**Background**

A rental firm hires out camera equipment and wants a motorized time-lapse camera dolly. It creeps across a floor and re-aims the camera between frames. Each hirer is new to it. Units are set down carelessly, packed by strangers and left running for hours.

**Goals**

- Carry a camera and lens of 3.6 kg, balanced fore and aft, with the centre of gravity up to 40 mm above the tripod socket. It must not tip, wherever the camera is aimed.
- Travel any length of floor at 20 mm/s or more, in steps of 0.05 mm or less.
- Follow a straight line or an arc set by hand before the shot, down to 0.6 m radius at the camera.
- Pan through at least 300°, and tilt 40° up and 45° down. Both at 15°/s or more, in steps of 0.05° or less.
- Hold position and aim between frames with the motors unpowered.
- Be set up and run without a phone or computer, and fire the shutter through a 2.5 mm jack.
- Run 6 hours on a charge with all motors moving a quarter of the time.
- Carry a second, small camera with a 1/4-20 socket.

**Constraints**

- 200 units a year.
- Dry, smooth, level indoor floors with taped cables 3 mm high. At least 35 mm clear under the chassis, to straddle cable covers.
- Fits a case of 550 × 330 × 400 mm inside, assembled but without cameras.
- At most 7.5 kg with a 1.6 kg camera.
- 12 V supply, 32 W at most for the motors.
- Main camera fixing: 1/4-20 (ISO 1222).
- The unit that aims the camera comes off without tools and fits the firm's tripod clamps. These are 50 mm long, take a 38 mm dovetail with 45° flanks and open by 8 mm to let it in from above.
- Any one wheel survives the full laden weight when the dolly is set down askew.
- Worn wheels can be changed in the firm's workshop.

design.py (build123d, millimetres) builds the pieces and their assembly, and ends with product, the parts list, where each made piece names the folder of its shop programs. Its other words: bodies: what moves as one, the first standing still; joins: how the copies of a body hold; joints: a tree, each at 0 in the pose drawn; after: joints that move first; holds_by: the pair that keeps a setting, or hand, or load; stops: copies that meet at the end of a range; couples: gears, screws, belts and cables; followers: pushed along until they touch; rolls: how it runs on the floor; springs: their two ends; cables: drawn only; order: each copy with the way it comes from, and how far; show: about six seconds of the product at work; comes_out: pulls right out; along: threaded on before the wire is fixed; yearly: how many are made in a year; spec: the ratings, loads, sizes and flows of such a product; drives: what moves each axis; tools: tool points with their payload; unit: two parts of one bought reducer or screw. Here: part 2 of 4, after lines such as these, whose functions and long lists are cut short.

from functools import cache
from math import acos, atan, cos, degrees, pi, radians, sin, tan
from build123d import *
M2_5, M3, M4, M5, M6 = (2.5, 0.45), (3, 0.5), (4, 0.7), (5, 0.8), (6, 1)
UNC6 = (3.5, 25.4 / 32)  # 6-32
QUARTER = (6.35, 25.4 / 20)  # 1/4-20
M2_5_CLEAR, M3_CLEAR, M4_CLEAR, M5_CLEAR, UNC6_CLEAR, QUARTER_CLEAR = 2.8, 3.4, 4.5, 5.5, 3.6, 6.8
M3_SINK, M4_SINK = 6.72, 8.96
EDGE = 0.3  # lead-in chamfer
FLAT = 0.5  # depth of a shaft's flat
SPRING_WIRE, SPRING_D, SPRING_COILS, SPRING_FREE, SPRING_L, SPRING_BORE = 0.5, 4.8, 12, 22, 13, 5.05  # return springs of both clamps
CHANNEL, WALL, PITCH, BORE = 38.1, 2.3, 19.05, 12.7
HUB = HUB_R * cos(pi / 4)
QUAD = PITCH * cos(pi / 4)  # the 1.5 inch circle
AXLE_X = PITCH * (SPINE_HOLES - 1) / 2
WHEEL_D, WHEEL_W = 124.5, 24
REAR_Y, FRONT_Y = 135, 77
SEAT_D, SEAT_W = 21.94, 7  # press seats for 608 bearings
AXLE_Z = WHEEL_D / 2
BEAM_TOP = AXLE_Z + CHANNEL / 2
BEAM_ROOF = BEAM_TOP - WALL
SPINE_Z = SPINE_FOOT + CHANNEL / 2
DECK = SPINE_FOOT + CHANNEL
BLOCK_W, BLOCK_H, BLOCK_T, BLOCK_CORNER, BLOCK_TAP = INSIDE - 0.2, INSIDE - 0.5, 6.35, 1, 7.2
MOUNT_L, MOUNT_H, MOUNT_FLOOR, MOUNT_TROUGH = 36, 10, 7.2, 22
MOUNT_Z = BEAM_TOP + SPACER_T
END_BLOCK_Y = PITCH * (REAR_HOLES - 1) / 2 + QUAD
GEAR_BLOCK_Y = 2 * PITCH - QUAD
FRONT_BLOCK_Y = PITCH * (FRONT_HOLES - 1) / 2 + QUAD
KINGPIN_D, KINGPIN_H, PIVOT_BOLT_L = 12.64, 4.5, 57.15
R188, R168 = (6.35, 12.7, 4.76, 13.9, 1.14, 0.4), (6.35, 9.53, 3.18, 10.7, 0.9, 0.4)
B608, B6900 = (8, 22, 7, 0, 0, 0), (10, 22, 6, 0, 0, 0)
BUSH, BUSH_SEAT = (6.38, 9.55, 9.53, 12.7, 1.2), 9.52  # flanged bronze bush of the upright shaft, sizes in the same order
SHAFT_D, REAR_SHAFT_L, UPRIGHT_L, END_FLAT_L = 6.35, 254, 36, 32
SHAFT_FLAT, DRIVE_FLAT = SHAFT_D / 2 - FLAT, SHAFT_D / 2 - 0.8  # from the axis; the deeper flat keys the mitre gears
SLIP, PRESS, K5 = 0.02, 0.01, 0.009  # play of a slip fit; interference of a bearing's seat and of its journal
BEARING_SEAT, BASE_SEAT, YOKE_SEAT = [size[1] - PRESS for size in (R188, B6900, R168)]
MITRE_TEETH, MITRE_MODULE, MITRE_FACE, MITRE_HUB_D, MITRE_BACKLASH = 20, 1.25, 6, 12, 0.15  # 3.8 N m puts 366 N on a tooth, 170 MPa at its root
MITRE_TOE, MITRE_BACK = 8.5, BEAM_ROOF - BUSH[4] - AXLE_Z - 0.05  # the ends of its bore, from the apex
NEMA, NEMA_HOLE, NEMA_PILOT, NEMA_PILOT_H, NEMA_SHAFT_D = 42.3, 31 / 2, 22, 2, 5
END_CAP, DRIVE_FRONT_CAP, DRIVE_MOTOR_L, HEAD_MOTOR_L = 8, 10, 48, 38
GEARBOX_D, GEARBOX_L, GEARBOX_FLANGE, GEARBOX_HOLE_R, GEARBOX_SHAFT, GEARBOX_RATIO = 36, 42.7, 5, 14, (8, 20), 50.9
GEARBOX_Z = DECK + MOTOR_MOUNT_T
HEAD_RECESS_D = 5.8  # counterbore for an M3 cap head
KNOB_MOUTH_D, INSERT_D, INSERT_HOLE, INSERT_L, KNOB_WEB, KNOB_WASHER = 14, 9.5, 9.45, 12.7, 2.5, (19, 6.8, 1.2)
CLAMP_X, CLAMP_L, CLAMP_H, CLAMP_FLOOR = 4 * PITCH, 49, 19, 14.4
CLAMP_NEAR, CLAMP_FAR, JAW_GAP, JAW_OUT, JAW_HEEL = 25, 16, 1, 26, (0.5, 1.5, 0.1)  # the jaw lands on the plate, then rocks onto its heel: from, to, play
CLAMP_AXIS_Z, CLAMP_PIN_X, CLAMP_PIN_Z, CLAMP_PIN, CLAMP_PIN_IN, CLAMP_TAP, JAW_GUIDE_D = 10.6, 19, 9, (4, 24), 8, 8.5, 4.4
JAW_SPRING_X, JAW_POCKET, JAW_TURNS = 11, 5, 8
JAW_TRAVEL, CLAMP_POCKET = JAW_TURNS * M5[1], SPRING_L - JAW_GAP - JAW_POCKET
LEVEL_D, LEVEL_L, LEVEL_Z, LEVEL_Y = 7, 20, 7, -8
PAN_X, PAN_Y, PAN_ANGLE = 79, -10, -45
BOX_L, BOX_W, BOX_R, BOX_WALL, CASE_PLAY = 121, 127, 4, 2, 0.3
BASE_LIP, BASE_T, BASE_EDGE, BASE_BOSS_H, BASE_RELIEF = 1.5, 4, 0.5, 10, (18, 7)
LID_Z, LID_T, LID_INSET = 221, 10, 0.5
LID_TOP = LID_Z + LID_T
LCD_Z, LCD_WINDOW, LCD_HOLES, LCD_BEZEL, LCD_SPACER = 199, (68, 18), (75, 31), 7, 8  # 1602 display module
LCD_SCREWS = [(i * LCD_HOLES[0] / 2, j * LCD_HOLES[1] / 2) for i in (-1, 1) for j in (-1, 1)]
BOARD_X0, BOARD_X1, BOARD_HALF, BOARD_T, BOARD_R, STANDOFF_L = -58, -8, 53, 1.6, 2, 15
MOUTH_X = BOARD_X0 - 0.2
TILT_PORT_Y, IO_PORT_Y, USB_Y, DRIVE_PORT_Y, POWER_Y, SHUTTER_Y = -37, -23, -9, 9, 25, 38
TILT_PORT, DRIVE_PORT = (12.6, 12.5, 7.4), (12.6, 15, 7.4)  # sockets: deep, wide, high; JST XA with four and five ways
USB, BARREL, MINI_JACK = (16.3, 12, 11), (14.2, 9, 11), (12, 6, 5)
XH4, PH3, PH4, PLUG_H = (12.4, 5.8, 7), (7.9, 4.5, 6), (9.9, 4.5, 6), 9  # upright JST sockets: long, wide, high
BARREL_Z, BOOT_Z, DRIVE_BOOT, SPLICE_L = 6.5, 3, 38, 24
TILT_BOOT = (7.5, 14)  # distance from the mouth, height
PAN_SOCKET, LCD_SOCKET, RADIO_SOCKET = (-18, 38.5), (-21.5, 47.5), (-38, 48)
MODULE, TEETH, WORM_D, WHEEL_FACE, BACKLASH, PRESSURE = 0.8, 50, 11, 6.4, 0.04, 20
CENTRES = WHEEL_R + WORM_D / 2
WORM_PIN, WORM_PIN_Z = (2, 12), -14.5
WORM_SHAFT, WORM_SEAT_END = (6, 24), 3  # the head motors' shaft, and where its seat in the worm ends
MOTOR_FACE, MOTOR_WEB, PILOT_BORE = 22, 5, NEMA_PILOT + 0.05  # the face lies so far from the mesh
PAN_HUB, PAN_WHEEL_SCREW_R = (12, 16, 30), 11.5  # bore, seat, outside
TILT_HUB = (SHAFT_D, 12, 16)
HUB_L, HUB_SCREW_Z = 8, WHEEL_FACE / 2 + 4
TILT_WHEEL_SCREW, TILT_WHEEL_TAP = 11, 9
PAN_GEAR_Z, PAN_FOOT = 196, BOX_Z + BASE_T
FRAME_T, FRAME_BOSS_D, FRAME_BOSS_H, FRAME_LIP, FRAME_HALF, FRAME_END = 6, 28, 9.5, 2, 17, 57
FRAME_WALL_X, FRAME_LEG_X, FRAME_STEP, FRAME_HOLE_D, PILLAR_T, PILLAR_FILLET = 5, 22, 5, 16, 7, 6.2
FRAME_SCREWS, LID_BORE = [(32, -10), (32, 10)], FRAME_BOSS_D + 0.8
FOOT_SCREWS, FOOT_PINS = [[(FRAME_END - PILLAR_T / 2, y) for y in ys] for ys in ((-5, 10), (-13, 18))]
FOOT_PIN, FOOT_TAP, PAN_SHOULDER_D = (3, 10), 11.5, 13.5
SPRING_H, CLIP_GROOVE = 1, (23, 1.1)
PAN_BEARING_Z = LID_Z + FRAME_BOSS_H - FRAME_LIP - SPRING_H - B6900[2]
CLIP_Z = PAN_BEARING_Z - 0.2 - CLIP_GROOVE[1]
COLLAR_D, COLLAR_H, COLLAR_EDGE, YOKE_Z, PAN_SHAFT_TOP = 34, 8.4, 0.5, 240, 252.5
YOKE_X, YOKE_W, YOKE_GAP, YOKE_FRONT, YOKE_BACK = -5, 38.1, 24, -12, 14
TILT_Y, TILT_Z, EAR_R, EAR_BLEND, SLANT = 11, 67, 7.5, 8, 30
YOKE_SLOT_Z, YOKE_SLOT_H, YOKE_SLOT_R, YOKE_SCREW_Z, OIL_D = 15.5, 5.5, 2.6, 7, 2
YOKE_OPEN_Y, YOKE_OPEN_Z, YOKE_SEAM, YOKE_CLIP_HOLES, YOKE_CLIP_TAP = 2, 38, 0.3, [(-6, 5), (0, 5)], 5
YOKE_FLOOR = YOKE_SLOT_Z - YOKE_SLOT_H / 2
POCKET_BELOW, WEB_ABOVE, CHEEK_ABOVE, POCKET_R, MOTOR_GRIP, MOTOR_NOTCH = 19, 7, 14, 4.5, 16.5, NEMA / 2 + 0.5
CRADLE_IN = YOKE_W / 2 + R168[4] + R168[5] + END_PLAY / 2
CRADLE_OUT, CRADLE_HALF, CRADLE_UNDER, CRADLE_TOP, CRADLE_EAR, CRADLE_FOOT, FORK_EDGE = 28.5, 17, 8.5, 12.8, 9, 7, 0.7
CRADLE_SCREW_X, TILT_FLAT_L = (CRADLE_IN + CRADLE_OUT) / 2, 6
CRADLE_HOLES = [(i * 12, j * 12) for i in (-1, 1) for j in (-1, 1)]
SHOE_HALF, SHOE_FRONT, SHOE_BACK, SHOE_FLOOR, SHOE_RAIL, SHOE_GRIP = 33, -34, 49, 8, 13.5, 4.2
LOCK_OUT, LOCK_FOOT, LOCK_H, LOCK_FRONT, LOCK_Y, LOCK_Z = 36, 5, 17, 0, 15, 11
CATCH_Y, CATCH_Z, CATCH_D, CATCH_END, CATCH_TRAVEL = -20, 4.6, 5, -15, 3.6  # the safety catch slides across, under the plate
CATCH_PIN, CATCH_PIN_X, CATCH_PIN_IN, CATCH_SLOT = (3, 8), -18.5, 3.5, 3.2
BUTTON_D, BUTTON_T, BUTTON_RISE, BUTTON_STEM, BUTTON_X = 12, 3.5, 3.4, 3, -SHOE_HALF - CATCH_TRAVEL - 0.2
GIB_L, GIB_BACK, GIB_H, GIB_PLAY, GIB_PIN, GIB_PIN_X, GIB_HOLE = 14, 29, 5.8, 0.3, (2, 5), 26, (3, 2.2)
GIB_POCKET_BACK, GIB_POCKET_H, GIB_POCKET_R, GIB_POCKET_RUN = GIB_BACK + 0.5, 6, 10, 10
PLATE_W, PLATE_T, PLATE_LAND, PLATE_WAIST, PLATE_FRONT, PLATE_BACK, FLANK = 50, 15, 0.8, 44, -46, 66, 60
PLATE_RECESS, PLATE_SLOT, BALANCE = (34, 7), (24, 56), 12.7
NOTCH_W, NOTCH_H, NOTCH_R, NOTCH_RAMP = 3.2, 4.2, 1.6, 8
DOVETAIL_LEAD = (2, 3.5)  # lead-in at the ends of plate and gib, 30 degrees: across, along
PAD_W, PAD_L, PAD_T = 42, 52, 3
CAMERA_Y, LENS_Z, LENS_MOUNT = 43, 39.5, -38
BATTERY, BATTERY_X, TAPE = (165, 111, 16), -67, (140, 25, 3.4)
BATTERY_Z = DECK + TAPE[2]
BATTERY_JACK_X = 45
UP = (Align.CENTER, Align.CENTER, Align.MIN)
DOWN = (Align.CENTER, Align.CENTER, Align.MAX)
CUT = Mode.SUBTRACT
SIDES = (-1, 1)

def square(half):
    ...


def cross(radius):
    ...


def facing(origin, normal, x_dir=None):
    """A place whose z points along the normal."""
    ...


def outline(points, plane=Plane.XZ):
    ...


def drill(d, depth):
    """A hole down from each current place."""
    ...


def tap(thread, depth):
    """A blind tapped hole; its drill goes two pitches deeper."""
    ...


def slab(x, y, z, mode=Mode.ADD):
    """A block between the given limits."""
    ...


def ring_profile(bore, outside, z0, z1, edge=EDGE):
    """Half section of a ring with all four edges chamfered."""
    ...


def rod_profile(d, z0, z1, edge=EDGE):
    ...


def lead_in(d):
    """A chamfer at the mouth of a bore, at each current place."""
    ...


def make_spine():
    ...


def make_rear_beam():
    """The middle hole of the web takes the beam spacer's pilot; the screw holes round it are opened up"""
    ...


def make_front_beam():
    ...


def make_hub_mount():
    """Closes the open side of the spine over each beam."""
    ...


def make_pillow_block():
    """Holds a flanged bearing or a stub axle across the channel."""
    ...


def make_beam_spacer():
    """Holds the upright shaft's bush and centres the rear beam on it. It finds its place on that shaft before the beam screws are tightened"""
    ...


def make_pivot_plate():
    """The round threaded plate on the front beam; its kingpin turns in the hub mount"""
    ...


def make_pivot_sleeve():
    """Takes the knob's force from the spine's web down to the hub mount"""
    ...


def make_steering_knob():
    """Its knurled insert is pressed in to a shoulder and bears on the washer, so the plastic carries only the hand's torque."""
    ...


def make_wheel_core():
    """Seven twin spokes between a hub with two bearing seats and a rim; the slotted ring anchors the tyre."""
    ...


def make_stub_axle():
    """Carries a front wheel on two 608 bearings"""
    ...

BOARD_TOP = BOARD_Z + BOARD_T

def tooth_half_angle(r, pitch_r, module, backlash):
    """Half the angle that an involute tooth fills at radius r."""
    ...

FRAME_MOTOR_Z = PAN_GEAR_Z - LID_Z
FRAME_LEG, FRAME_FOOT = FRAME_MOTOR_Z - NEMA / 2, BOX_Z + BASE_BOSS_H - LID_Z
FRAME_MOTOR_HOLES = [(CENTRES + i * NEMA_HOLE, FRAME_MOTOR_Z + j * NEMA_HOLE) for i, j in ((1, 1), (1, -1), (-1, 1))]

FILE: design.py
@cache
def make_pan_frame():
    """Its pillar is dowelled to the base, so that both pan bearings and the motor keep their places without the lid"""
    wall = (MOTOR_FACE - MOTOR_WEB, MOTOR_FACE)
    with BuildPart() as part:
        slab((-FRAME_HALF, FRAME_END), (-FRAME_HALF, MOTOR_FACE), (-FRAME_T, 0))
        slab((FRAME_WALL_X, FRAME_END), wall, (FRAME_MOTOR_Z + FRAME_STEP, 0))
        slab((FRAME_LEG_X, FRAME_END), wall, (FRAME_LEG, 0))
        slab((FRAME_END - PILLAR_T, FRAME_END), (-FRAME_HALF, MOTOR_FACE), (FRAME_FOOT, 0))
        corner = Vector(FRAME_END - PILLAR_T, wall[0], (FRAME_LEG - FRAME_T) / 2)
        fillet(part.edges().filter_by(Axis.Z).sort_by_distance(corner)[0], PILLAR_FILLET)
        Cylinder(FRAME_BOSS_D / 2, FRAME_BOSS_H, align=UP)
        chamfer(part.edges().group_by(Axis.Z)[-1], BASE_EDGE)
        with Locations([facing((x, y, FRAME_FOOT), (0, 0, -1)) for x, y in FOOT_SCREWS]):
            tap(M4, FOOT_TAP)
        with Locations([facing((x, y, FRAME_FOOT), (0, 0, -1)) for x, y in FOOT_PINS]):
            drill(FOOT_PIN[0] + SLIP, FOOT_PIN[1] / 2 + 1)
            lead_in(FOOT_PIN[0] + SLIP)
        Hole(FRAME_HOLE_D / 2)
        with Locations(facing((0, 0, -FRAME_T), (0, 0, -1))):
            drill(B6900[1], FRAME_T + FRAME_BOSS_H - FRAME_LIP)
            lead_in(B6900[1])
        with Locations((0, 0, CLIP_Z - LID_Z)):
            Cylinder(CLIP_GROOVE[0] / 2, CLIP_GROOVE[1], align=UP, mode=CUT)
        with Locations(FRAME_SCREWS):
            drill(M3[0], FRAME_T)
        with Locations(facing((CENTRES, MOTOR_FACE, FRAME_MOTOR_Z), (0, 1, 0))):
            drill(PILOT_BORE, MOTOR_WEB)
        with Locations([facing((x, MOTOR_FACE, z), (0, 1, 0)) for x, z in FRAME_MOTOR_HOLES]):
            drill(M3_CLEAR, MOTOR_WEB)
    return part.part


PAN_SHAFT_L = PAN_SHAFT_TOP - PAN_FOOT
PAN_BODY, PAN_SHOULDER = (B6900[2], PAN_BEARING_Z - PAN_FOOT), PAN_GEAR_Z + WHEEL_FACE / 2 - PAN_FOOT
PAN_SEAT_END = PAN_BODY[1] + B6900[2] + 0.5
PAN_STEPS = [(B6900[0] - SLIP, 0, PAN_BODY[0]), (PAN_HUB[0] - SLIP, PAN_BODY[0], PAN_SHOULDER), (B6900[0] + K5, PAN_BODY[1], PAN_SEAT_END),
             (B6900[0] - SLIP, PAN_SEAT_END, PAN_SHAFT_L)]  # diameter, from, to
PAN_FLATS = [(PAN_HUB[0] / 2 - FLAT, PAN_GEAR_Z - PAN_FOOT - HUB_SCREW_Z - 4, PAN_GEAR_Z - PAN_FOOT - HUB_SCREW_Z + 4),
             (B6900[0] / 2 - 2 * FLAT, LID_TOP + 1 - PAN_FOOT, PAN_SHAFT_L)]  # distance from the axis, from, to


@cache
def make_pan_shaft():
    """Pressed into the upper bearing; its foot slides into the lower one, and the hub stops on its shoulder."""
    foot, body, journal, neck = [d / 2 for d, _, _ in PAN_STEPS]
    with BuildPart() as part:
        revolve(outline([(0, 0), (foot - EDGE, 0), (foot, EDGE), (foot, PAN_BODY[0]), (body - EDGE, PAN_BODY[0]), (body, PAN_BODY[0] + EDGE), (body, PAN_SHOULDER),
                         (PAN_SHOULDER_D / 2, PAN_SHOULDER), (PAN_SHOULDER_D / 2, PAN_BODY[1]), (journal, PAN_BODY[1]),
                         (journal, PAN_SEAT_END), (neck, PAN_SEAT_END), (neck, PAN_SHAFT_L - EDGE), (neck - EDGE, PAN_SHAFT_L), (0, PAN_SHAFT_L)]), Axis.Z)
        for flat, z0, z1 in PAN_FLATS:
            slab((flat, 2 * body), (-2 * body, 2 * body), (z0, z1), CUT)
    return part.part


@cache
def make_pan_collar():
    """Covers the upper bearing and carries the yoke."""
    with BuildPart() as part:
        revolve(outline(ring_profile(B6900[0], COLLAR_D, 0, COLLAR_H, COLLAR_EDGE)), Axis.Z)
        with Locations(facing((COLLAR_D / 2, 0, COLLAR_H / 2), (1, 0, 0))):
            drill(M4[0], COLLAR_D / 2)
    return part.part


# ---------------------------------------------------------------- tilt axis
ALONG = Vector(0, cos(radians(SLANT)), -sin(radians(SLANT)))  # from the mesh to the motor
ACROSS = Vector(0, sin(radians(SLANT)), cos(radians(SLANT)))  # from the worm to the wheel
MESH = Vector(0, TILT_Y, TILT_Z) - ACROSS * CENTRES
WORM_PLANE = Plane(origin=MESH, x_dir=(1, 0, 0), z_dir=-ALONG)


def slanted(along, across):
    point = MESH + ALONG * along + ACROSS * across
    return point.Y, point.Z


def yoke_side():
    with BuildSketch(Plane.YZ) as side:
        with BuildLine():
            ear_front = TILT_Y - EAR_R
            under = slanted(MOTOR_FACE, -MOTOR_NOTCH)
            shoulder = slanted(MOTOR_FACE, CHEEK_ABOVE)
            Polyline((ear_front, TILT_Z), slanted(0, (ear_front - MESH.Y) / ACROSS.Y), slanted(0, (YOKE_FRONT - MESH.Y) / ACROSS.Y), (YOKE_FRONT, 0), (YOKE_BACK, 0),
                     (YOKE_BACK, under[1] - (YOKE_BACK - under[0]) * tan(radians(SLANT))), under, shoulder, (TILT_Y + EAR_R, TILT_Z - EAR_R), (TILT_Y + EAR_R, TILT_Z))
            ThreePointArc((TILT_Y + EAR_R, TILT_Z), (TILT_Y, TILT_Z + EAR_R), (ear_front, TILT_Z))
        make_face()
        fillet([v for v in side.vertices() if abs(abs(v.X - TILT_Y) - EAR_R) < 0.01 and TILT_Z / 2 < v.Y < TILT_Z - 1], EAR_BLEND)
    return side.sketch


@cache
def make_yoke():
    """Two cheeks on a foot; the tilt motor lies against their slanted back."""
    with BuildPart() as part:
        extrude(yoke_side(), amount=YOKE_W / 2, both=True)
        with BuildSketch(WORM_PLANE.offset(MOTOR_WEB - MOTOR_FACE)):
            with Locations((0, -POCKET_BELOW)):
                RectangleRounded(YOKE_GAP, TILT_Z, POCKET_R, align=(Align.CENTER, Align.MIN))
        extrude(amount=TILT_Z / 2, mode=CUT)
        with BuildSketch(WORM_PLANE.offset(-MOTOR_FACE)):
            Circle(PILOT_BORE / 2)
            with Locations((0, WEB_ABOVE)):
                RectangleRounded(YOKE_GAP, TILT_Z, POCKET_R, align=(Align.CENTER, Align.MIN))
        extrude(amount=MOTOR_WEB, mode=CUT)
        with Locations(WORM_PLANE.location):
            with Locations([(i * NEMA_HOLE, -NEMA_HOLE) for i in SIDES]):
                drill(HEAD_RECESS_D, MOTOR_FACE - MOTOR_GRIP)
                drill(M3_CLEAR, MOTOR_FACE)
        with Locations(facing((0, TILT_Y, TILT_Z), (1, 0, 0))):
            Hole(YOKE_SEAT / 2)
        with Locations([facing((i * YOKE_W / 2, TILT_Y, TILT_Z), (i, 0, 0)) for i in SIDES]):
            lead_in(YOKE_SEAT)
        with BuildSketch(Plane.XZ):
            with Locations((0, YOKE_SLOT_Z)):
                RectangleRounded(YOKE_GAP, YOKE_SLOT_H, YOKE_SLOT_R)
        extrude(amount=-YOKE_FRONT, both=True, mode=CUT)
        with BuildSketch(Plane.XZ.offset(-YOKE_OPEN_Y)):
            with Locations((0, YOKE_FLOOR)):
                RectangleRounded(YOKE_GAP, YOKE_OPEN_Z - YOKE_FLOOR, YOKE_SLOT_R, align=(Align.CENTER, Align.MIN))
        extrude(amount=YOKE_OPEN_Y - YOKE_FRONT, mode=CUT)
        with BuildSketch():
            with Locations([(i * YOKE_GAP / 2, YOKE_FRONT) for i in SIDES]):
                RegularPolygon(YOKE_SEAM, 4)
        extrude(amount=YOKE_SLOT_Z, mode=CUT)
        with Locations([facing((YOKE_W / 2, y, z), (1, 0, 0)) for y, z in YOKE_CLIP_HOLES]):  # for a cable clip
            tap(M3, YOKE_CLIP_TAP)
        with Locations(facing((-YOKE_X, 0, 0), (0, 0, -1))):
            drill(B6900[0], YOKE_SLOT_Z)
            lead_in(B6900[0])
        with Locations(facing((-YOKE_X, YOKE_FRONT, YOKE_SCREW_Z), (0, -1, 0))):
            drill(M6[0], -YOKE_FRONT)
        with Locations([facing((i * NEMA_HOLE, TILT_Y - EAR_R, TILT_Z), (0, -1, 0)) for i in SIDES]):
            drill(OIL_D, EAR_R)
    return part.part


@cache
def make_tilt_shaft():
    """Flats for the cradle's two screws at the ends, and a quarter turn from them one for the wheel's hub."""
    with BuildPart() as part:
        revolve(outline(rod_profile(SHAFT_D - SLIP, -CRADLE_OUT, CRADLE_OUT)), Axis.Z)
        for side in SIDES:
            slab((SHAFT_FLAT, SHAFT_D), (-SHAFT_D, SHAFT_D), (side * CRADLE_SCREW_X - TILT_FLAT_L / 2, side * CRADLE_SCREW_X + TILT_FLAT_L / 2), CUT)
        slab((-SHAFT_D, SHAFT_D), (-SHAFT_D, -SHAFT_FLAT), (-HUB_SCREW_Z - TILT_FLAT_L / 2, TILT_FLAT_L / 2 - HUB_SCREW_Z), CUT)
    return part.part


@cache
def make_cradle():
    with BuildPart() as part:
        with BuildSketch(Plane.YZ) as side:
            with Locations((0, CRADLE_UNDER)):
                Rectangle(2 * CRADLE_HALF, CRADLE_TOP - CRADLE_UNDER, align=(Align.CENTER, Align.MIN))
                Rectangle(2 * CRADLE_EAR, CRADLE_UNDER + CRADLE_FOOT, align=(Align.CENTER, Align.MAX))
            fillet([v for v in side.vertices() if abs(v.Y - CRADLE_UNDER) < 0.01 and abs(v.X) < CRADLE_HALF - 1], 7)
            chamfer(side.vertices().group_by(Axis.Y)[0], 3)
        extrude(amount=CRADLE_OUT, both=True)
        slab((-CRADLE_IN, CRADLE_IN), (-CRADLE_HALF, CRADLE_HALF), (-CRADLE_FOOT, CRADLE_UNDER), CUT)
        with BuildSketch(Plane.XZ):  # the fork's lead-in
            with Locations([(i * CRADLE_IN, -CRADLE_FOOT) for i in SIDES]):
                RegularPolygon(FORK_EDGE, 4)
        extrude(amount=CRADLE_EAR, both=True, mode=CUT)
        with Locations([(0, j * TILT_WHEEL_SCREW, CRADLE_TOP) for j in SIDES]):
            CounterSinkHole(M3_CLEAR / 2, M3_SINK / 2, counter_sink_angle=90)
        with Locations(facing((0, 0, 0), (1, 0, 0))):
            Hole(TILT_HUB[0] / 2)
        with Locations([facing((i * CRADLE_OUT, 0, 0), (i, 0, 0)) for i in SIDES]):
            lead_in(TILT_HUB[0])
        with Locations([(i * CRADLE_SCREW_X, 0, 0) for i in SIDES]):
            drill(M3[0], CRADLE_FOOT)
        with Locations(CRADLE_HOLES):
            Hole(M3[0] / 2)
    return part.part


def plate_flank(z):
    """Half width of the camera plate's dovetail at a height over its underside."""
    return PLATE_W / 2 - (z - PLATE_LAND) / tan(radians(FLANK))


PLATE_NECK = PLATE_LAND + (PLATE_W - PLATE_WAIST) / 2 * tan(radians(FLANK))
PLATE_SIDE = [(PLATE_RECESS[0] / 2, PLATE_RECESS[1]), (PLATE_RECESS[0] / 2, 0), (PLATE_W / 2, 0), (PLATE_W / 2, PLATE_LAND), (PLATE_WAIST / 2, PLATE_NECK),
              (PLATE_WAIST / 2, PLATE_T - 1), (PLATE_WAIST / 2 - 1, PLATE_T)]
PLATE_SECTION = PLATE_SIDE + [(-x, z) for x, z in reversed(PLATE_SIDE)]
RAIL_TIP = SHOE_RAIL - 0.8 - SHOE_FLOOR
SHOE_SECTION = [(-SHOE_HALF, 0), (SHOE_HALF, 0), (SHOE_HALF, LOCK_FOOT), (LOCK_OUT, LOCK_FOOT), (LOCK_OUT, LOCK_H), (plate_flank(RAIL_TIP) + GIB_PLAY, LOCK_H),
                (plate_flank(RAIL_TIP) + GIB_PLAY, SHOE_FLOOR + RAIL_TIP), (plate_flank(0) + GIB_PLAY, SHOE_FLOOR), (-plate_flank(0), SHOE_FLOOR),
                (-plate_flank(RAIL_TIP), SHOE_FLOOR + RAIL_TIP), (-plate_flank(RAIL_TIP), SHOE_RAIL), (-SHOE_HALF, SHOE_RAIL)]
GIB_SECTION = [(plate_flank(0), 0), (GIB_BACK, 0), (GIB_BACK, GIB_H), (plate_flank(RAIL_TIP), GIB_H), (plate_flank(RAIL_TIP), RAIL_TIP)]
PLATE_MIDDLE, NOTCH_L = (PLATE_FRONT + PLATE_BACK) / 2, 2 * BALANCE + CATCH_PIN[0]
NOTCHES = [(side * PLATE_RECESS[0] / 2, PLATE_MIDDLE + side * (PLATE_MIDDLE - CATCH_Y)) for side in SIDES]


def dovetail_lead(x, y, z, into, end, fall):
    """Cuts a dovetail's lead-in: the flank's inner corner lies at x and height z, the metal toward into, its end at y toward end; the flank is fall high, + upward."""
    across, along = DOVETAIL_LEAD
    way, run = Vector(into * across, end * along, 0).normalized(), abs(fall) / tan(radians(FLANK))
    start, out = Vector(x, y - end * along, z), Vector(-into * along, end * across, 0).normalized()
    corners = [start - way * along + out * u + Vector(0, 0, v) for u, v in ((0, 0), (2 * along, 0), (2 * along, fall), (run, fall))]
    extrude(Face(Wire.make_polygon(corners)), amount=3 * along, dir=way, mode=CUT)


@cache
def make_camera_clamp():
    """Takes the sliding camera plate; the gib lies under a roof in its high rail, and the catch in its floor."""
    with BuildPart() as part:
        extrude(outline(SHOE_SECTION, Plane.XZ.offset(-SHOE_BACK)), amount=SHOE_BACK - SHOE_FRONT, dir=(0, -1, 0))
        slab((0, LOCK_OUT), (SHOE_FRONT, LOCK_FRONT), (SHOE_RAIL, LOCK_H), CUT)
        slab((SHOE_HALF, LOCK_OUT), (SHOE_FRONT, LOCK_FRONT), (0, LOCK_H), CUT)
        with BuildSketch(Plane.XY.offset(SHOE_FLOOR)):
            with Locations((GIB_POCKET_BACK - GIB_POCKET_R, LOCK_Y)):
                SlotCenterToCenter(GIB_POCKET_RUN, 2 * GIB_POCKET_R, rotation=90)
        extrude(amount=GIB_POCKET_H, mode=CUT)
        with Locations((GIB_PIN_X, LOCK_Y, LOCK_H)):
            drill(GIB_PIN[0], GIB_PIN[1])
        with Locations([(x, y, SHOE_FLOOR) for x, y in CRADLE_HOLES]):
            CounterBoreHole(M3_CLEAR / 2, HEAD_RECESS_D / 2, SHOE_FLOOR - SHOE_GRIP)
        with Locations(facing((LOCK_OUT, LOCK_Y, LOCK_Z), (1, 0, 0))):
            drill(M5[0], LOCK_OUT - GIB_BACK)
        with Locations(facing((-SHOE_HALF, CATCH_Y, CATCH_Z), (-1, 0, 0))):
            drill(SPRING_BORE, SHOE_HALF + CATCH_END + SPRING_L)
            lead_in(SPRING_BORE)
        with BuildSketch(Plane.XY.offset(SHOE_FLOOR)):
            with Locations((CATCH_PIN_X + CATCH_TRAVEL / 2, CATCH_Y)):
                SlotOverall(CATCH_TRAVEL + CATCH_PIN[0], CATCH_SLOT)
        extrude(amount=CATCH_Z - SHOE_FLOOR, mode=CUT)
    return part.part


@cache
def make_gib():
    """The lock lever presses it on the plate's flank; a pin in its wide hole keeps it in when the plate is out"""
    with BuildPart() as part:
        extrude(outline(GIB_SECTION), amount=GIB_L / 2, both=True)
        for end in SIDES:
            dovetail_lead(plate_flank(0), end * GIB_L / 2, 0, 1, end, GIB_H)
        with Locations((GIB_PIN_X, 0, GIB_H)):
            drill(*GIB_HOLE)
    return part.part


CATCH_L = CATCH_END - BUTTON_X


@cache
def make_catch():
    """Its pin clicks into a notch of the camera plate and ends the plate's travel until the button is pressed"""
    r, stem, top = CATCH_D / 2, BUTTON_STEM / 2 + PRESS, CATCH_L + BUTTON_T
    with BuildPart() as part:
        revolve(outline([(0, 0), (r - EDGE, 0), (r, EDGE), (r, CATCH_L), (stem, CATCH_L), (stem, top - EDGE), (stem - EDGE, top), (0, top)]), Axis.Z)
        with Locations(facing((r, 0, CATCH_END - CATCH_PIN_X), (1, 0, 0))):
            drill(CATCH_PIN[0] - 2 * PRESS, CATCH_PIN_IN)
    return part.part


@cache
def make_catch_button():
    with BuildPart() as part:
        revolve(outline(rod_profile(BUTTON_D, 0, BUTTON_T)), Axis.Z)
        with Locations((-BUTTON_RISE, 0)):
            Hole(BUTTON_STEM / 2)
    return part.part


@cache
def make_camera_plate():
    """Slotted for a 1/4-20 camera screw (ISO 1222). Either way round, a ramp at its end pushes the catch aside and a notch takes it"""
    with BuildPart() as part:
        extrude(outline(PLATE_SECTION, Plane.XZ.offset(-PLATE_BACK)), amount=PLATE_BACK - PLATE_FRONT, dir=(0, -1, 0))
        with BuildSketch():
            with Locations((0, sum(PLATE_SLOT) / 2)):
                SlotCenterToCenter(PLATE_SLOT[1] - PLATE_SLOT[0], QUARTER_CLEAR, rotation=90)
        extrude(amount=PLATE_T, mode=CUT)
        with BuildSketch():
            with Locations(NOTCHES):
                RectangleRounded(2 * NOTCH_W, NOTCH_L, NOTCH_R)
            with Locations([(x, y) for x, _ in NOTCHES for y in (PLATE_FRONT, PLATE_BACK)]):
                Polygon((NOTCH_W, 0), (0, NOTCH_RAMP), (-NOTCH_W, 0), (0, -NOTCH_RAMP), align=None)
        extrude(amount=NOTCH_H, mode=CUT)
        for side in SIDES:
            for end, y in zip(SIDES, (PLATE_FRONT, PLATE_BACK)):
                dovetail_lead(side * PLATE_WAIST / 2, y, PLATE_NECK, -side, end, -PLATE_NECK)
    return part.part


@cache
def make_camera_pad():
    with BuildPart() as part:
        with BuildSketch():
            RectangleRounded(PAD_W, PAD_L, 3)
            SlotCenterToCenter(PLATE_SLOT[1] - PLATE_SLOT[0], 8, rotation=90, mode=CUT)
        extrude(amount=PAD_T)
    return part.part


# ---------------------------------------------------------------- bought: screws, washers, bearings
CAP_HEADS = {M3: (5.5, 3, 2.5), M4: (7, 4, 3), UNC6: (5.6, 3.5, 2.8), QUARTER: (9.5, 6.35, 4.8)}  # diameter, height, key
LOW_HEAD = 1.83
BUTTON_HEADS = {M2_5: (4.7, 1.4, 1.5), M3: (5.7, 1.65, 2), M5: (9.5, 2.75, 3), QUARTER: (11.1, 3.4, 4)}


def hexagon(across, z):
    with BuildSketch(Plane.XY.offset(z)) as sketch:
        RegularPolygon(across / 2, 6, major_radius=False)
    return sketch.sketch


def shank(thread, length):
    r, tip = thread[0] / 2, 0.12 * thread[0]
    return [(0, -length), (r - tip, -length), (r, tip - length), (r, 0)]


@cache
def make_cap_screw(thread, length, height=None):
    d, h, key = CAP_HEADS[thread]
    h = height or h
    with BuildPart() as part:
        revolve(outline(shank(thread, length) + [(d / 2, 0), (d / 2, 0.9 * h), (0.45 * d, h), (0, h)]), Axis.Z)
        extrude(hexagon(key, h), amount=-0.55 * h, mode=CUT)
    return part.part


@cache
def make_button_screw(thread, length):
    d, h, key = BUTTON_HEADS[thread]
    with BuildPart() as part:
        with BuildSketch(Plane.XZ):
            with BuildLine():
                Polyline((0.33 * d, h), (0, h), *shank(thread, length), (d / 2, 0), (d / 2, 0.2 * h))
                RadiusArc((0.33 * d, h), (d / 2, 0.2 * h), d / 2)
            make_face()
        revolve(axis=Axis.Z)
        extrude(hexagon(key, h), amount=-0.6 * h, mode=CUT)
    return part.part


@cache
def make_countersunk_screw(length, thread=M3, head=M3_SINK):
    with BuildPart() as part:
        revolve(outline(shank(thread, length)[:3] + [(thread[0] / 2, (thread[0] - head) / 2), (head / 2, 0), (0, 0)]), Axis.Z)
        extrude(hexagon(thread[0] / 2 + 0.5, 0), amount=-1.3, mode=CUT)
    return part.part


@cache
def make_gear_screw():
    """With a captive washer"""
    with BuildPart() as part:
        add(make_button_screw(M2_5, 6.8).moved(Pos(0, 0, 0.8)))
        Cylinder(4, 0.8, align=UP)
    return part.part


@cache
def make_set_screw(thread, length):
    with BuildPart() as part:
        revolve(outline(shank(thread, length) + [(0, 0)]), Axis.Z)
        extrude(hexagon(thread[0] / 2, 0), amount=-0.4 * min(length, 6), mode=CUT)
    return part.part


@cache
def make_washer(outside, bore, thickness):
    with BuildPart() as part:
        Cylinder(outside / 2, thickness, align=UP)
        Hole(bore / 2)
    return part.part


@cache
def make_rod(d, length):
    with BuildPart() as part:
        revolve(outline(rod_profile(d, 0, length, 0.1 * d)), Axis.Z)
    return part.part


@cache
def make_spring_pin(d, length):
    with BuildPart() as part:
        with Locations(Rot(90, 0, 0)):
            Cylinder(d / 2, length)
            Cylinder(0.3 * d, length, mode=CUT)
    return part.part


@cache
def make_circlip():
    """DIN 472 for a bore of 22, as it sits in its groove."""
    with BuildPart() as part:
        Cylinder(CLIP_GROOVE[0] / 2, 1, align=UP)
        Hole(9.2)
        slab((0, B6900[1]), (-2, 2), (0, 1), CUT)
    return part.part


@cache
def make_wave_spring():
    return make_washer(21.6, 18, SPRING_H)


@cache
def make_nut():
    with BuildPart() as part:
        extrude(hexagon(5, 0), amount=2)
        Hole(M2_5[0] / 2)
    return part.part


@cache
def make_standoff(thread, length, male, female):
    with BuildPart() as part:
        extrude(hexagon(2 + thread[0], 0), amount=length)
        Cylinder(thread[0] / 2, male, align=DOWN)
        with Locations((0, 0, length)):
            drill(thread[0], female)
    return part.part


BOARD_STANDOFF, LCD_STANDOFF = (M3, STANDOFF_L, BASE_T - 0.5, 7), (M2_5, LCD_SPACER, 5, 5)


def race(size):
    """Outside of a bearing's inner ring."""
    return size[0] + 0.32 * (size[1] - size[0])


@cache
def make_inner_ring(size):
    with BuildPart() as part:
        with Locations((0, 0, size[2] / 2)):
            Cylinder(race(size) / 2, size[2] + 2 * size[5])
        Hole(size[0] / 2)
    return part.part


@cache
def make_bush():
    """Its flange lies under z = 0."""
    bore, outside, length, flange, thickness = BUSH
    with BuildPart() as part:
        with Locations((0, 0, -thickness)):
            Cylinder(outside / 2, length, align=UP)
            Cylinder(flange / 2, thickness, align=UP)
        Hole(bore / 2)
    return part.part


@cache
def make_outer_ring(size):
    """With its shields; a flange lies at z = 0."""
    with BuildPart() as part:
        Cylinder(size[1] / 2, size[2], align=UP)
        if size[3]:
            Cylinder(size[3] / 2, size[4], align=UP)
        Hole(race(size) / 2 + 0.05)
        with Locations((0, 0, size[2]), facing((0, 0, 0), (0, 0, -1))):
            drill(size[1] - 0.25 * (size[1] - size[0]), 0.3)
    return part.part


@cache
def make_mitre_gear():
    """Apex at the origin, hub toward +z, the flat of its D-bore toward +x."""
    cone = MITRE_MODULE * MITRE_TEETH / 2 / cos(pi / 4)
    inner = 1 - MITRE_FACE / cone
    on_back = lambda rise: ((cone + rise) * cos(pi / 4), (cone - rise) * cos(pi / 4))  # r, z on the back cone
    rises = [k * MITRE_MODULE for k in (-1.5, -0.6, 0, 0.5, 0.9)]
    flank = [(on_back(rise), (cone + rise) * tooth_half_angle(cone + rise, cone, MITRE_MODULE, MITRE_BACKLASH)) for rise in rises]
    corners = [Vector(r, -half, z) for (r, z), half in flank] + [Vector(r, half, z) for (r, z), half in reversed(flank)]
    root, heel = on_back(-1.25 * MITRE_MODULE), on_back(-1.8 * MITRE_MODULE)
    with BuildPart() as part:
        revolve(outline([(0, MITRE_TOE), (MITRE_HUB_D / 2, MITRE_TOE), (root[0] * inner, root[1] * inner), root, heel, (MITRE_HUB_D / 2, heel[1]),
                         (MITRE_HUB_D / 2, MITRE_BACK), (0, MITRE_BACK)]), Axis.Z)
        tooth = Solid.make_loft([Wire.make_polygon([c * f for c in corners]) for f in (inner + 0.01, 0.99)], ruled=True)
        with PolarLocations(0, MITRE_TEETH, start_angle=90 / MITRE_TEETH):
            add(tooth)
        with BuildSketch():
            Circle(SHAFT_D / 2)
            split(bisect_by=Plane.YZ.offset(DRIVE_FLAT + SLIP / 2), keep=Keep.BOTTOM)
        extrude(amount=MITRE_BACK, mode=CUT)
    return part.part


# ---------------------------------------------------------------- bought: motors (face at z = 0, shaft toward +z for the head motors, toward -z for the drive)
def nema_plan(corner, z, across=NEMA):
    with BuildSketch(Plane.XY.offset(z)) as plan:
        Rectangle(across, across)
        chamfer(plan.vertices(), corner)
    return plan.sketch


@cache
def make_front_cap():
    with BuildPart() as part:
        extrude(nema_plan(3, 0), amount=-END_CAP)
        Cylinder(NEMA_PILOT / 2, NEMA_PILOT_H, align=UP)
        Hole(WORM_SHAFT[0] / 2 + 0.05)
        with Locations(square(NEMA_HOLE)):
            drill(M3[0], 5)
    return part.part


@cache
def make_stator():
    with BuildPart() as part:
        extrude(nema_plan(5, -END_CAP), amount=2 * END_CAP - HEAD_MOTOR_L)
        Cylinder(11.2, HEAD_MOTOR_L, align=DOWN, mode=CUT)
    return part.part


@cache
def make_rear_cap():
    with BuildPart() as part:
        extrude(nema_plan(3, -HEAD_MOTOR_L), amount=END_CAP)
        Cylinder(WORM_SHAFT[0] / 2 + 0.05, HEAD_MOTOR_L - 1, align=DOWN, mode=CUT)
        slab((-4, 4), (NEMA / 2, NEMA / 2 + 1.5), (1.5 - HEAD_MOTOR_L, 6.5 - HEAD_MOTOR_L))
    return part.part


@cache
def make_head_rotor():
    d, length = WORM_SHAFT
    with BuildPart() as part:
        revolve(outline(rod_profile(d, 2 - HEAD_MOTOR_L, length)), Axis.Z)
        with Locations((0, 0, -END_CAP - 0.2)):
            Cylinder(11, HEAD_MOTOR_L - 2 * END_CAP - 0.4, align=DOWN)
        with Locations(facing((0, 0, MOTOR_FACE + WORM_PIN_Z), (0, 1, 0))):
            Hole(WORM_PIN[0] / 2)
    return part.part


@cache
def make_gearbox():
    """Output face at z = 0, pilot and shaft downward."""
    with BuildPart() as part:
        Cylinder(GEARBOX_D / 2, GEARBOX_L, align=UP)
        extrude(nema_plan(3, GEARBOX_L), amount=-GEARBOX_FLANGE)
        Cylinder(NEMA_PILOT / 2, NEMA_PILOT_H, align=DOWN)
        revolve(outline([(GEARBOX_D / 2 - 0.4, 7), (GEARBOX_D, 7), (GEARBOX_D, 7.6), (GEARBOX_D / 2 - 0.4, 7.6)]), Axis.Z, mode=CUT)
        Hole(GEARBOX_SHAFT[0] / 2 + 0.05)
        with Locations((0, 0, GEARBOX_L)):
            drill(28, GEARBOX_L - 8)
        with Locations([facing((x, y, 0), (0, 0, -1)) for x, y in cross(GEARBOX_HOLE_R)]):
            drill(M3[0], 6)
    return part.part


@cache
def make_gearbox_output():
    """The last planet carrier with its shaft."""
    d, length = GEARBOX_SHAFT
    with BuildPart() as part:
        revolve(outline(rod_profile(d, -length, 10)), Axis.Z)
        with Locations((0, 0, 8.2)):
            Cylinder(13.5, GEARBOX_L - 14, align=UP)
        slab((d / 2 - 1, d), (-d, d), (-length, 15 - length), CUT)
    return part.part


@cache
def make_drive_motor():
    with BuildPart() as part:
        extrude(nema_plan(5, 0, NEMA - 0.6), amount=DRIVE_MOTOR_L)
        extrude(nema_plan(3, 0), amount=DRIVE_FRONT_CAP)
        extrude(nema_plan(3, DRIVE_MOTOR_L), amount=-END_CAP)
        slab((NEMA / 2, NEMA / 2 + 1.5), (-4, 4), (DRIVE_MOTOR_L - 6.5, DRIVE_MOTOR_L - 1.5))
        Cylinder(NEMA_SHAFT_D / 2 + 0.05, DRIVE_MOTOR_L - 1, align=UP, mode=CUT)
        with Locations((0, 0, END_CAP)):
            Cylinder(11.2, DRIVE_MOTOR_L - 2 * END_CAP, align=UP, mode=CUT)
    return part.part


@cache
def make_drive_rotor():
    with BuildPart() as part:
        revolve(outline(rod_profile(NEMA_SHAFT_D, -5.3, DRIVE_MOTOR_L - 2)), Axis.Z)
        with Locations((0, 0, END_CAP + 0.2)):
            Cylinder(11, DRIVE_MOTOR_L - 2 * END_CAP - 0.4, align=UP)
    return part.part


# ---------------------------------------------------------------- bought: electrics (a socket's mouth is at x = 0 and faces -x)
@cache
def make_motor_socket(size):
    half = size[1] / 2 - 0.9
    with BuildPart() as part:
        Box(*size, align=(Align.MIN, Align.CENTER, Align.MIN))
        slab((0, 5.7), (-half, half), (0.9, 5.2), CUT)
        slab((0, 5.7), (-3, 3), (0.9, size[2]), CUT)
    return part.part

def motor_plug(size, boot):
    """A keyed plug in its shrunk boot; rows: distance from the mouth, width, height."""
    half = size[1] / 2 - 0.9
    with BuildPart() as part:
        slab((-3, 5.7), (-half, half), (0.9, 5.2))
        slab((-3, 5.7), (-2.8, 2.8), (0.9, size[2]))
        for x, width, height in boot:
            with BuildSketch(Plane.YZ.offset(-x)):
                with Locations((0, BOOT_Z)):
                    RectangleRounded(width, height, 0.45 * min(width, height))
        loft(ruled=True)
    return part.part


@cache
def make_tilt_plug():
    """Its boot turns the lead upward, along the case."""
    with BuildPart() as part:
        add(motor_plug(TILT_PORT, [(2.8, 14, 8), (8, 13, 8), (11.5, 8, 6)]))
        with Locations((-TILT_BOOT[0], 0, BOOT_Z)):
            Cone(3.8, 3.2, TILT_BOOT[1], align=UP)
    return part.part


@cache
def make_drive_plug():
    return motor_plug(DRIVE_PORT, [(2.8, 17, 10), (16, 17, 14), (25, 10, 9), (DRIVE_BOOT, 8, 7.5)])


@cache
def make_header_socket(size):
    """Upright and keyed"""
    length, width, height = size
    with BuildPart() as part:
        Box(*size, align=UP)
        slab((0.9 - length / 2, length / 2 - 0.9), (0.9 - width / 2, width / 2 - 0.9), (1.3, height), CUT)
        slab((-length / 4, length / 4), (0, width), (1.3, height), CUT)
    return part.part


@cache
def make_header_plug(size):
    length, width, _ = size
    with BuildPart() as part:
        slab((0.88 - length / 2, length / 2 - 0.88), (0.88 - width / 2, width / 2 - 0.88), (1.3, PLUG_H))
        slab((0.2 - length / 4, length / 4 - 0.2), (0, width / 2 - 0.2), (1.3, PLUG_H))
    return part.part


@cache
def make_splice():
    """Heat-shrink over the joints of the drive lead's four cores."""
    with BuildPart() as part:
        revolve(outline([(0, 0), (2.2, 0), (2.5, SPLICE_L / 2), (3, SPLICE_L - 4), (3, SPLICE_L), (0, SPLICE_L)]), Axis.Z)
    return part.part


def jack(size, height, bore, depth):
    with BuildPart() as part:
        Box(*size, align=(Align.MIN, Align.CENTER, Align.MIN))
        with Locations(facing((0, 0, height), (-1, 0, 0))):
            drill(bore, depth)
    return part.part


@cache
def make_power_jack():
    return jack(BARREL, BARREL_Z, 5.5, 9.5)


@cache
def make_mini_jack():
    return jack(MINI_JACK, MINI_JACK[2] / 2, 2.5, 11)


@cache
def make_round_plug(pin_d, pin_l, grip_d, grip_l):
    with BuildPart() as part:
        revolve(outline([(0, -pin_l), (pin_d / 2 - EDGE, -pin_l), (pin_d / 2, EDGE - pin_l), (pin_d / 2, 0), (grip_d / 2, 0), (grip_d / 2, 0.65 * grip_l),
                         (0.28 * grip_d, grip_l), (0, grip_l)]), Axis.Z)
    return part.part


@cache
def make_usb_socket():
    with BuildPart() as part:
        Box(*USB, align=(Align.MIN, Align.CENTER, Align.MAX))
        slab((0, 9), (-4.3, 4.3), (-9.5, -1.5), CUT)
        slab((0.5, 9), (-2.8, 2.8), (-7.1, -3.9))
    return part.part


@cache
def make_driver():
    """A4988 carrier on its pin rows, with a heat sink"""
    with BuildPart() as part:
        slab((-10.2, 10.2), (-7.6, 7.6), (2.5, 4.1))
        for side in SIDES:
            slab((-10.2, 10.2), (side * 5.1, side * 7.6), (0, 2.5))
        slab((-4.5, 4.5), (-4.5, 4.5), (4.1, 10))
        with Locations([(x, 0, 10) for x in (-2.7, -0.9, 0.9, 2.7)]):
            Box(1, 9, 3.5, align=DOWN, mode=CUT)
    return part.part


@cache
def make_receiver():
    """Radio receiver for the joystick"""
    with BuildPart() as part:
        add(make_header_plug(PH4))
        slab((-11, 11), (-3, 3), (PLUG_H, 38))
    return part.part


@cache
def make_display():
    """Its face at z = 0, the module behind it."""
    with BuildPart() as part:
        Box(71, 24, LCD_BEZEL, align=DOWN)
        with Locations((0, 0, -LCD_BEZEL)):
            Box(80, 36, BOARD_T, align=DOWN)
            Box(42, 18, 7, align=DOWN)
        with Locations(LCD_SCREWS):
            Hole(M2_5_CLEAR / 2)
    return part.part


@cache
def make_level():
    with BuildPart() as part:
        with BuildSketch():
            SlotOverall(LEVEL_L, LEVEL_D)
        extrude(amount=-LEVEL_D)
        fillet(part.edges().group_by(Axis.Z)[-1], 2)
    return part.part


@cache
def make_battery():
    length, width, height = BATTERY
    with BuildPart() as part:
        with BuildSketch():
            RectangleRounded(length, width, 6)
        extrude(amount=height)
        fillet(part.edges().filter_by(Plane.XY), 1.5)
        with BuildSketch(Plane.XY.offset(height / 2)):
            RectangleRounded(length + 2, width + 2, 6)
            RectangleRounded(length - 1, width - 1, 5.5, mode=CUT)
        extrude(amount=0.3, both=True, mode=CUT)
        with BuildSketch(Plane.XY.offset(height)):
            with Locations((58, -17)):
                RectangleRounded(16, 32, 1)
        extrude(amount=-0.5, mode=CUT)
        slab((51, 61), (-width / 2 - 0.8, -width / 2 + 1), (6, 10))
        with Locations([facing((8, -width / 2, z), (0, -1, 0)) for z in (4.5, 11.5)]):
            drill(3, 0.8)
        with Locations(facing((BATTERY_JACK_X, width / 2, height / 2), (0, 1, 0))):
            drill(5.5, 9.5)
    return part.part


@cache
def make_tape():
    with BuildPart() as part:
        Box(*TAPE, align=UP)
    return part.part


# ---------------------------------------------------------------- bought: hand screws, camera
LEVER_STEM = 14


@cache
def make_lock_lever():
    """Wing toward +x."""
    with BuildPart() as part:
        revolve(outline(shank(M5, LEVER_STEM) + [(5.5, 0), (6.5, 2), (6.5, 16), (5.5, 17), (0, 17)]), Axis.Z)
        extrude(outline([(0, -6), (20, -2.5), (20, 2.5), (0, 6)], Plane.XY.offset(5)), amount=11, dir=(0, 0, 1))
        extrude(hexagon(3, 17), amount=-2, mode=CUT)
        revolve(outline([(3.9, 16), (4.3, 16), (4.3, 17), (3.9, 17)]), Axis.Z, mode=CUT)  # gap round the ratchet's button
        Cylinder(4.5, 1.5, align=DOWN)
    return part.part


def rounded_row(z, x0, x1, y0, y1, r):
    with BuildSketch(Plane.XY.offset(z)) as row:
        with Locations(((x0 + x1) / 2, (y0 + y1) / 2)):
            RectangleRounded(x1 - x0, y1 - y0, r)
    return row.sketch


# Rows of the camera: height, from and to across, front, back, corner radius
CAMERA_GRIP = [(1, -78, -50, -36, 8, 12), (5, -81.5, -47, -40, 10, 15), (22, -82.5, -46, -42, 10, 16), (42, -82.5, -47, -42, 10, 16), (54, -82.5, -49, -39, 10, 15),
               (63, -82.5, -45, -44, 10, 16), (72, -82, -44, -43, 10, 16), (80, -81, -43, -35, 10, 15), (86, -77, -43, -24, 8, 13), (89, -71, -47, -14, 4, 8)]
CAMERA_PRISM = [(74, -35, 35, -39, 22, 12), (84, -33, 33, -43, 23, 12), (94, -29, 29, -41, 23, 12), (103, -24, 24, -30, 22, 12), (109, -18, 18, -17, 20, 10), (111, -13, 13, -9, 17, 7)]
BAYONET, GLASS_Z = [(0, -4), (27, -4), (27, -2), (25, -2), (25, 0)], 97
LENS_PROFILE = [*BAYONET, (32, 0), (36, 3), (36, 12), (39, 15), (39, 18), (40.2, 18.5), (40.2, 36), (39.4, 36.5), (39.4, 58), (41.4, 60), (41.4, 62), (41.75, 62.5), (41.75, 82),
                (41, 82.5), (41, 85), (41.4, 85.5), (41.4, 92), (39.8, 93), (39.8, 97), (41, 98), (41, 107),
                (38.5, 107), (38.5, 103), (32, 102), (29, 100), (29, GLASS_Z + 2), (30, GLASS_Z + 2), (30, GLASS_Z), (0, GLASS_Z)]


@cache
def make_camera():
    """An SLR body of 148 x 113 x 74 with its port flaps open; the 1/4-20 socket is at the origin and the lens faces -y."""
    with BuildPart() as part:
        with BuildSketch(Plane.XZ.offset(-21)) as front:
            Polygon((-81, 0), (65, 0), (65, 85), (30, 93), (-30, 93), (-81, 86), align=None)
            fillet([v for v in front.vertices() if abs(v.X) > 40], 11)
        extrude(amount=48)
        fillet(part.edges().filter_by(Plane.XZ), 7)
        loft([rounded_row(*row) for row in CAMERA_GRIP])
        loft([rounded_row(*row) for row in CAMERA_PRISM])
        with BuildSketch(Plane.XZ.offset(15)):
            with Locations((0, LENS_Z + 2)):
                RectangleRounded(78, 81, 26)
        extrude(amount=-LENS_MOUNT - 15, taper=6)
        throat = revolve(outline(BAYONET + [(0, 0)]), Axis.Z, mode=Mode.PRIVATE)
        add(throat.moved(facing((0, LENS_MOUNT, LENS_Z), (0, -1, 0))), mode=CUT)
        slab((-10.5, 10.5), (-4, 16), (108, 113.5))  # hot shoe
        slab((-6.5, 6.5), (-2, 16), (111.8, 114), CUT)
        with BuildSketch(Plane.XZ.offset(-20)):  # eyecup
            with Locations((0, 92)):
                RectangleRounded(40, 26, 7)
        extrude(amount=-10)
        with Locations(Pos(46, -1, 86) * Rot(0, 12, 0)):  # mode dial
            Cylinder(12, 11, align=UP)
        with Locations(Pos(-63, -35, 76) * Rot(42, 0, 0)):  # shutter button
            Cylinder(5.5, 4.5, align=UP)
        with Locations(facing((-62, -21, 78), (1, 0, 0))):  # main dial
            Cylinder(10.5, 14)
        with Locations([(x, -9, 87) for x in (-36, -45, -54, -63)]):  # top buttons
            Cylinder(2.8, 6, align=UP)
        with Locations([facing((x, -22, z), (0, -1, 0)) for x, z in ((-38, 76), (42, 66), (41, 16))]):  # lamp and front buttons
            Cylinder(3.5, 8, align=UP)
        with BuildSketch(Plane.XZ.offset(22)):  # lens release
            with Locations((41, LENS_Z)):
                SlotOverall(20, 11, rotation=90)
        extrude(amount=13)
        with BuildSketch(Plane.XZ.offset(26.4)):  # seam of the rubber cover, badge and microphone
            with Locations((53, 33)):
                RectangleRounded(9, 46, 3)
                RectangleRounded(7.8, 44.8, 2.4, mode=CUT)
            with Locations((53, 65)):
                RectangleRounded(10, 12, 1.5)
            with Locations((51, 77)):
                with PolarLocations(1.6, 4):
                    Circle(0.5)
        extrude(amount=1, mode=CUT)
        with BuildSketch(Plane.XY.offset(86.5)):  # top display
            with Locations((-53, 6)):
                RectangleRounded(34, 15, 2)
        extrude(amount=7, mode=CUT)
        with BuildSketch(Plane.XZ.offset(40)):  # window of the remote control
            with Locations((-64, 46)):
                Circle(3)
        extrude(amount=4, mode=CUT)
        for x in (-82, 64):  # strap lugs
            slab((x - 2.5, x + 2.5), (-4, 9), (73, 76))
        slab((-40, 30), (20, 22), (14, 66))  # screen
        with Locations(facing((-60, 20, 34), (0, 1, 0))):  # rear dial
            Cylinder(14, 3.5, align=UP)
        slab((62, 66), (-9, 12), (14, 58), CUT)  # socket bay
        with Locations([facing((62, -3, z), (1, 0, 0)) for z in (32, 48)]):
            drill(7, 4)
        with Locations(Pos(63.5, -3, 61) * Rot(0, 19, 0), Pos(63, 8, 68) * Rot(0, 163, 0)):  # port flaps
            Box(3.5, 10.5, 54, align=UP)
        with Locations(facing((0, 0, 0), (0, 0, -1))):
            drill(QUARTER[0], 7)
    return part.part


@cache
def make_lens():
    """A 24-105 zoom; its mount is at z = 0."""
    with BuildPart() as part:
        revolve(outline(LENS_PROFILE), Axis.Z)
        for radius, z0, z1 in ((40.2, 19.5, 35), (41.75, 63.5, 81)):  # ribs of the zoom and focus rings
            with Locations((0, 0, z0)):
                with PolarLocations(radius, 48):
                    Box(1.2, 1.6, z1 - z0, align=UP, mode=CUT)
        slab((36, 41), (-14, 14), (40, 55))  # switch panel
        slab((-11, 11), (37.5, 42), (43, 53), CUT)  # window of the distance scale
        for y in (-7, 7):
            slab((40, 42), (y - 3, y + 3), (44, 51))
    return part.part


@cache
def make_lens_glass():
    with BuildPart() as part:
        with BuildSketch(Plane.XZ):
            with BuildLine():
                Polyline((0, 4), (0, 0), (30, 0), (30, 2), (29, 2), (29, 3.2), (26, 3.2), (25, 1.8), (17, 1), (17, 2), (15, 2), (15, 1))
                ThreePointArc((15, 1), (8, 3.2), (0, 4))
            make_face()
        revolve(axis=Axis.Z)
    return part.part


# ---------------------------------------------------------------- places
X, Y, Z = Vector(1, 0, 0), Vector(0, 1, 0), Vector(0, 0, 1)
FLIP = Rot(180, 0, 0)
AXLES = (AXLE_X, -AXLE_X)  # rear, front
BLOCKS = [(AXLE_X, -END_BLOCK_Y, -1), (AXLE_X, END_BLOCK_Y, 1), (AXLE_X, GEAR_BLOCK_Y, -1),
          (-AXLE_X, -FRONT_BLOCK_Y, -1), (-AXLE_X, FRONT_BLOCK_Y, 1)]  # x, y, the side that takes the bearing or stub


def on_axle(x, y, side):
    """A place on an axle, with z along it to that side and x downward."""
    return facing((x, y, AXLE_Z), (0, side, 0), (0, 0, -1))


def radial(place, radius, z):
    """The place of a set screw whose top lies at that radius, on the x side of a hub."""
    return place * facing((radius, 0, z), (1, 0, 0))


def below(x, y, z):
    return Pos(x, y, z) * FLIP


def point(place, *local):
    return [round(v, 3) for v in (place * Pos(*local)).position]


def way(place, *local):
    return [round(v, 4) for v in ((place * Pos(*local)).position - place.position).normalized()]


REAR_BEARINGS = [on_axle(x, y + side * (BLOCK_T / 2 + R188[4]), -side) for x, y, side in BLOCKS[:3]]
AXLE_COLLARS = [place * Pos(0, 0, R188[2] + R188[5]) for place in REAR_BEARINGS]
REAR_WHEELS = [on_axle(AXLE_X, side * REAR_Y, side) for side in SIDES]
FRONT_WHEELS = [on_axle(-AXLE_X, side * FRONT_Y, side) * Rot(0, 0, -11) for side in SIDES]
FRONT_BEARINGS = [wheel * turn * Pos(0, 0, WHEEL_W / 2 - SEAT_W) for wheel in FRONT_WHEELS for turn in (FLIP, Pos())]
STUBS = [on_axle(x, y + side * BLOCK_T / 2, side) for x, y, side in BLOCKS[3:]]
AXLE_GEAR = on_axle(AXLE_X, 0, 1)
UPRIGHT = Pos(AXLE_X, 0, 0)
UPRIGHT_GEAR = UPRIGHT * Pos(0, 0, AXLE_Z)
GEARBOX = Pos(AXLE_X, 0, GEARBOX_Z)
CLAMP = Pos(CLAMP_X, 0, DECK)
JAW_SPRINGS = [CLAMP * facing((i * JAW_SPRING_X, CLAMP_FAR - CLAMP_POCKET, CLAMP_PIN_Z), Y) for i in SIDES]
BOX = Pos(PAN_X, PAN_Y, 0)
DISPLAY = BOX * facing((0, BOX_WALL + LCD_SPACER - LCD_BEZEL - BOX_W / 2, LCD_Z), (0, -1, 0), (1, 0, 0))
PORT = lambda y: BOX * Pos(MOUTH_X, y, BOARD_TOP)
HEADERS = [BOX * Pos(x, y, BOARD_TOP) for x, y in (PAN_SOCKET, LCD_SOCKET, RADIO_SOCKET)]
POWER_PLUGS = [PORT(POWER_Y) * facing((-2.5, 0, BARREL_Z), (-1, 0, 0)), facing((BATTERY_X + BATTERY_JACK_X, BATTERY[1] / 2 + 2.5, BATTERY_Z + BATTERY[2] / 2), Y)]
SHUTTER_PLUG = PORT(SHUTTER_Y) * facing((-2.5, 0, MINI_JACK[2] / 2), (-1, 0, 0))
SPLICES = [facing((-24, -4, 170), (-5, -4, -1)), facing((226, 1, 206), (5, 2, -3))]
RELEASE_PLUG = Pos(-182, 28, 105)
HEAD = BOX * Rot(0, 0, PAN_ANGLE)  # the lens looks along its -y
PAN_SHAFT = HEAD * Rot(0, 0, -90)
PAN_HUB_PLACE = PAN_SHAFT * Pos(0, 0, PAN_GEAR_Z) * FLIP
YOKE = HEAD * Pos(YOKE_X, 0, YOKE_Z)
TILT = YOKE * Pos(0, TILT_Y, TILT_Z)
TILT_HUB_PLACE = TILT * facing((0, 0, 0), -X, -Y)
TILT_BEARINGS = [TILT * facing((side * (YOKE_W / 2 + R168[4]), 0, 0), -side * X) for side in SIDES]
WORMS = [BOX * facing((CENTRES, 0, PAN_GEAR_Z), -Y, -X), YOKE * WORM_PLANE.location * Rot(0, 0, 90)]  # pan, tilt; x toward the wheel
ROTORS = [worm * Pos(0, 0, -MOTOR_FACE) for worm in WORMS]
MOTORS = [ROTORS[0] * Rot(0, 0, -90), ROTORS[1] * Rot(0, 0, 180)]
SHOE = TILT * Pos(0, 0, CRADLE_TOP)
CATCH = SHOE * facing((CATCH_END, CATCH_Y, CATCH_Z), -X, Z)
PLATE = SHOE * Pos(0, 0, SHOE_FLOOR)
CAMERA = PLATE * Pos(0, CAMERA_Y, PLATE_T + PAD_T)
LENS = CAMERA * facing((0, LENS_MOUNT, LENS_Z), -Y, X)

if __name__ == "__main__":
    screw_6 = {inches: make_cap_screw(UNC6, round(25.4 * inches, 2)) for inches in (1 / 4, 5 / 16, 3 / 8)}
    assembly = Compound(children=[
        Pos(0, 0, SPINE_Z) * make_spine(),  # Spine-1
        Pos(AXLE_X, 0, AXLE_Z) * Rot(0, 0, 90) * make_rear_beam(),  # Rear beam-1
        Pos(-AXLE_X, 0, AXLE_Z) * Rot(0, 0, 90) * make_front_beam(),  # Front beam-1
        *[Pos(x, 0, MOUNT_Z) * make_hub_mount() for x in AXLES],  # Hub mount
        Pos(-AXLE_X, 0, MOUNT_Z + MOUNT_FLOOR) * make_pivot_sleeve(),  # Pivot sleeve-1
        *[facing((x + i * QUAD, j * CHANNEL / 2, SPINE_Z - QUAD), j * Y) * screw_6[5 / 16] for x in AXLES for j in SIDES for i in SIDES],  # Mount screw
        Pos(AXLE_X, 0, BEAM_TOP) * make_beam_spacer(),  # Beam spacer-1
        Pos(AXLE_X, 0, BEAM_ROOF) * make_bush(),  # Upright bush-1
        *[below(AXLE_X + x, y, BEAM_ROOF) * make_cap_screw(UNC6, 12.7, LOW_HEAD) for x, y in square(HUB)],  # Beam screw
        *[on_axle(*block) * Rot(0, 0, 90) * make_pillow_block() for block in BLOCKS],  # Pillow block
        *[facing((x + i * CHANNEL / 2, y, AXLE_Z + j * QUAD), i * X) * screw_6[5 / 16] for x, y, _ in BLOCKS for i in SIDES for j in SIDES],  # Block screw
        Pos(-AXLE_X, 0, BEAM_TOP) * make_pivot_plate(),  # Pivot plate-1
        *[below(x - AXLE_X, y, BEAM_ROOF) * screw_6[1 / 4] for x, y in square(HUB)],  # Pivot plate screw
        below(-AXLE_X, 0, BEAM_ROOF) * make_cap_screw(QUARTER, PIVOT_BOLT_L),  # Pivot bolt-1
        Pos(-AXLE_X, 0, DECK) * make_washer(*KNOB_WASHER),  # Knob washer-1
        Pos(-AXLE_X, 0, DECK + KNOB_WASHER[2]) * make_steering_knob(),  # Steering knob-1
        Pos(-AXLE_X, 0, DECK + KNOB_WASHER[2]) * make_washer(INSERT_D, QUARTER[0], INSERT_L),  # Knob insert-1
        *[stub * make_stub_axle() for stub in STUBS],  # Stub axle
        *[stub * below(0, 0, -BLOCK_T) * make_washer(15, 5.3, 1.2) for stub in STUBS],  # Stub washer
        *[stub * below(0, 0, -BLOCK_T - 1.2) * make_button_screw(M5, 10) for stub in STUBS],  # Stub screw
        *[wheel * make_wheel_core() for wheel in REAR_WHEELS + FRONT_WHEELS],  # Wheel core
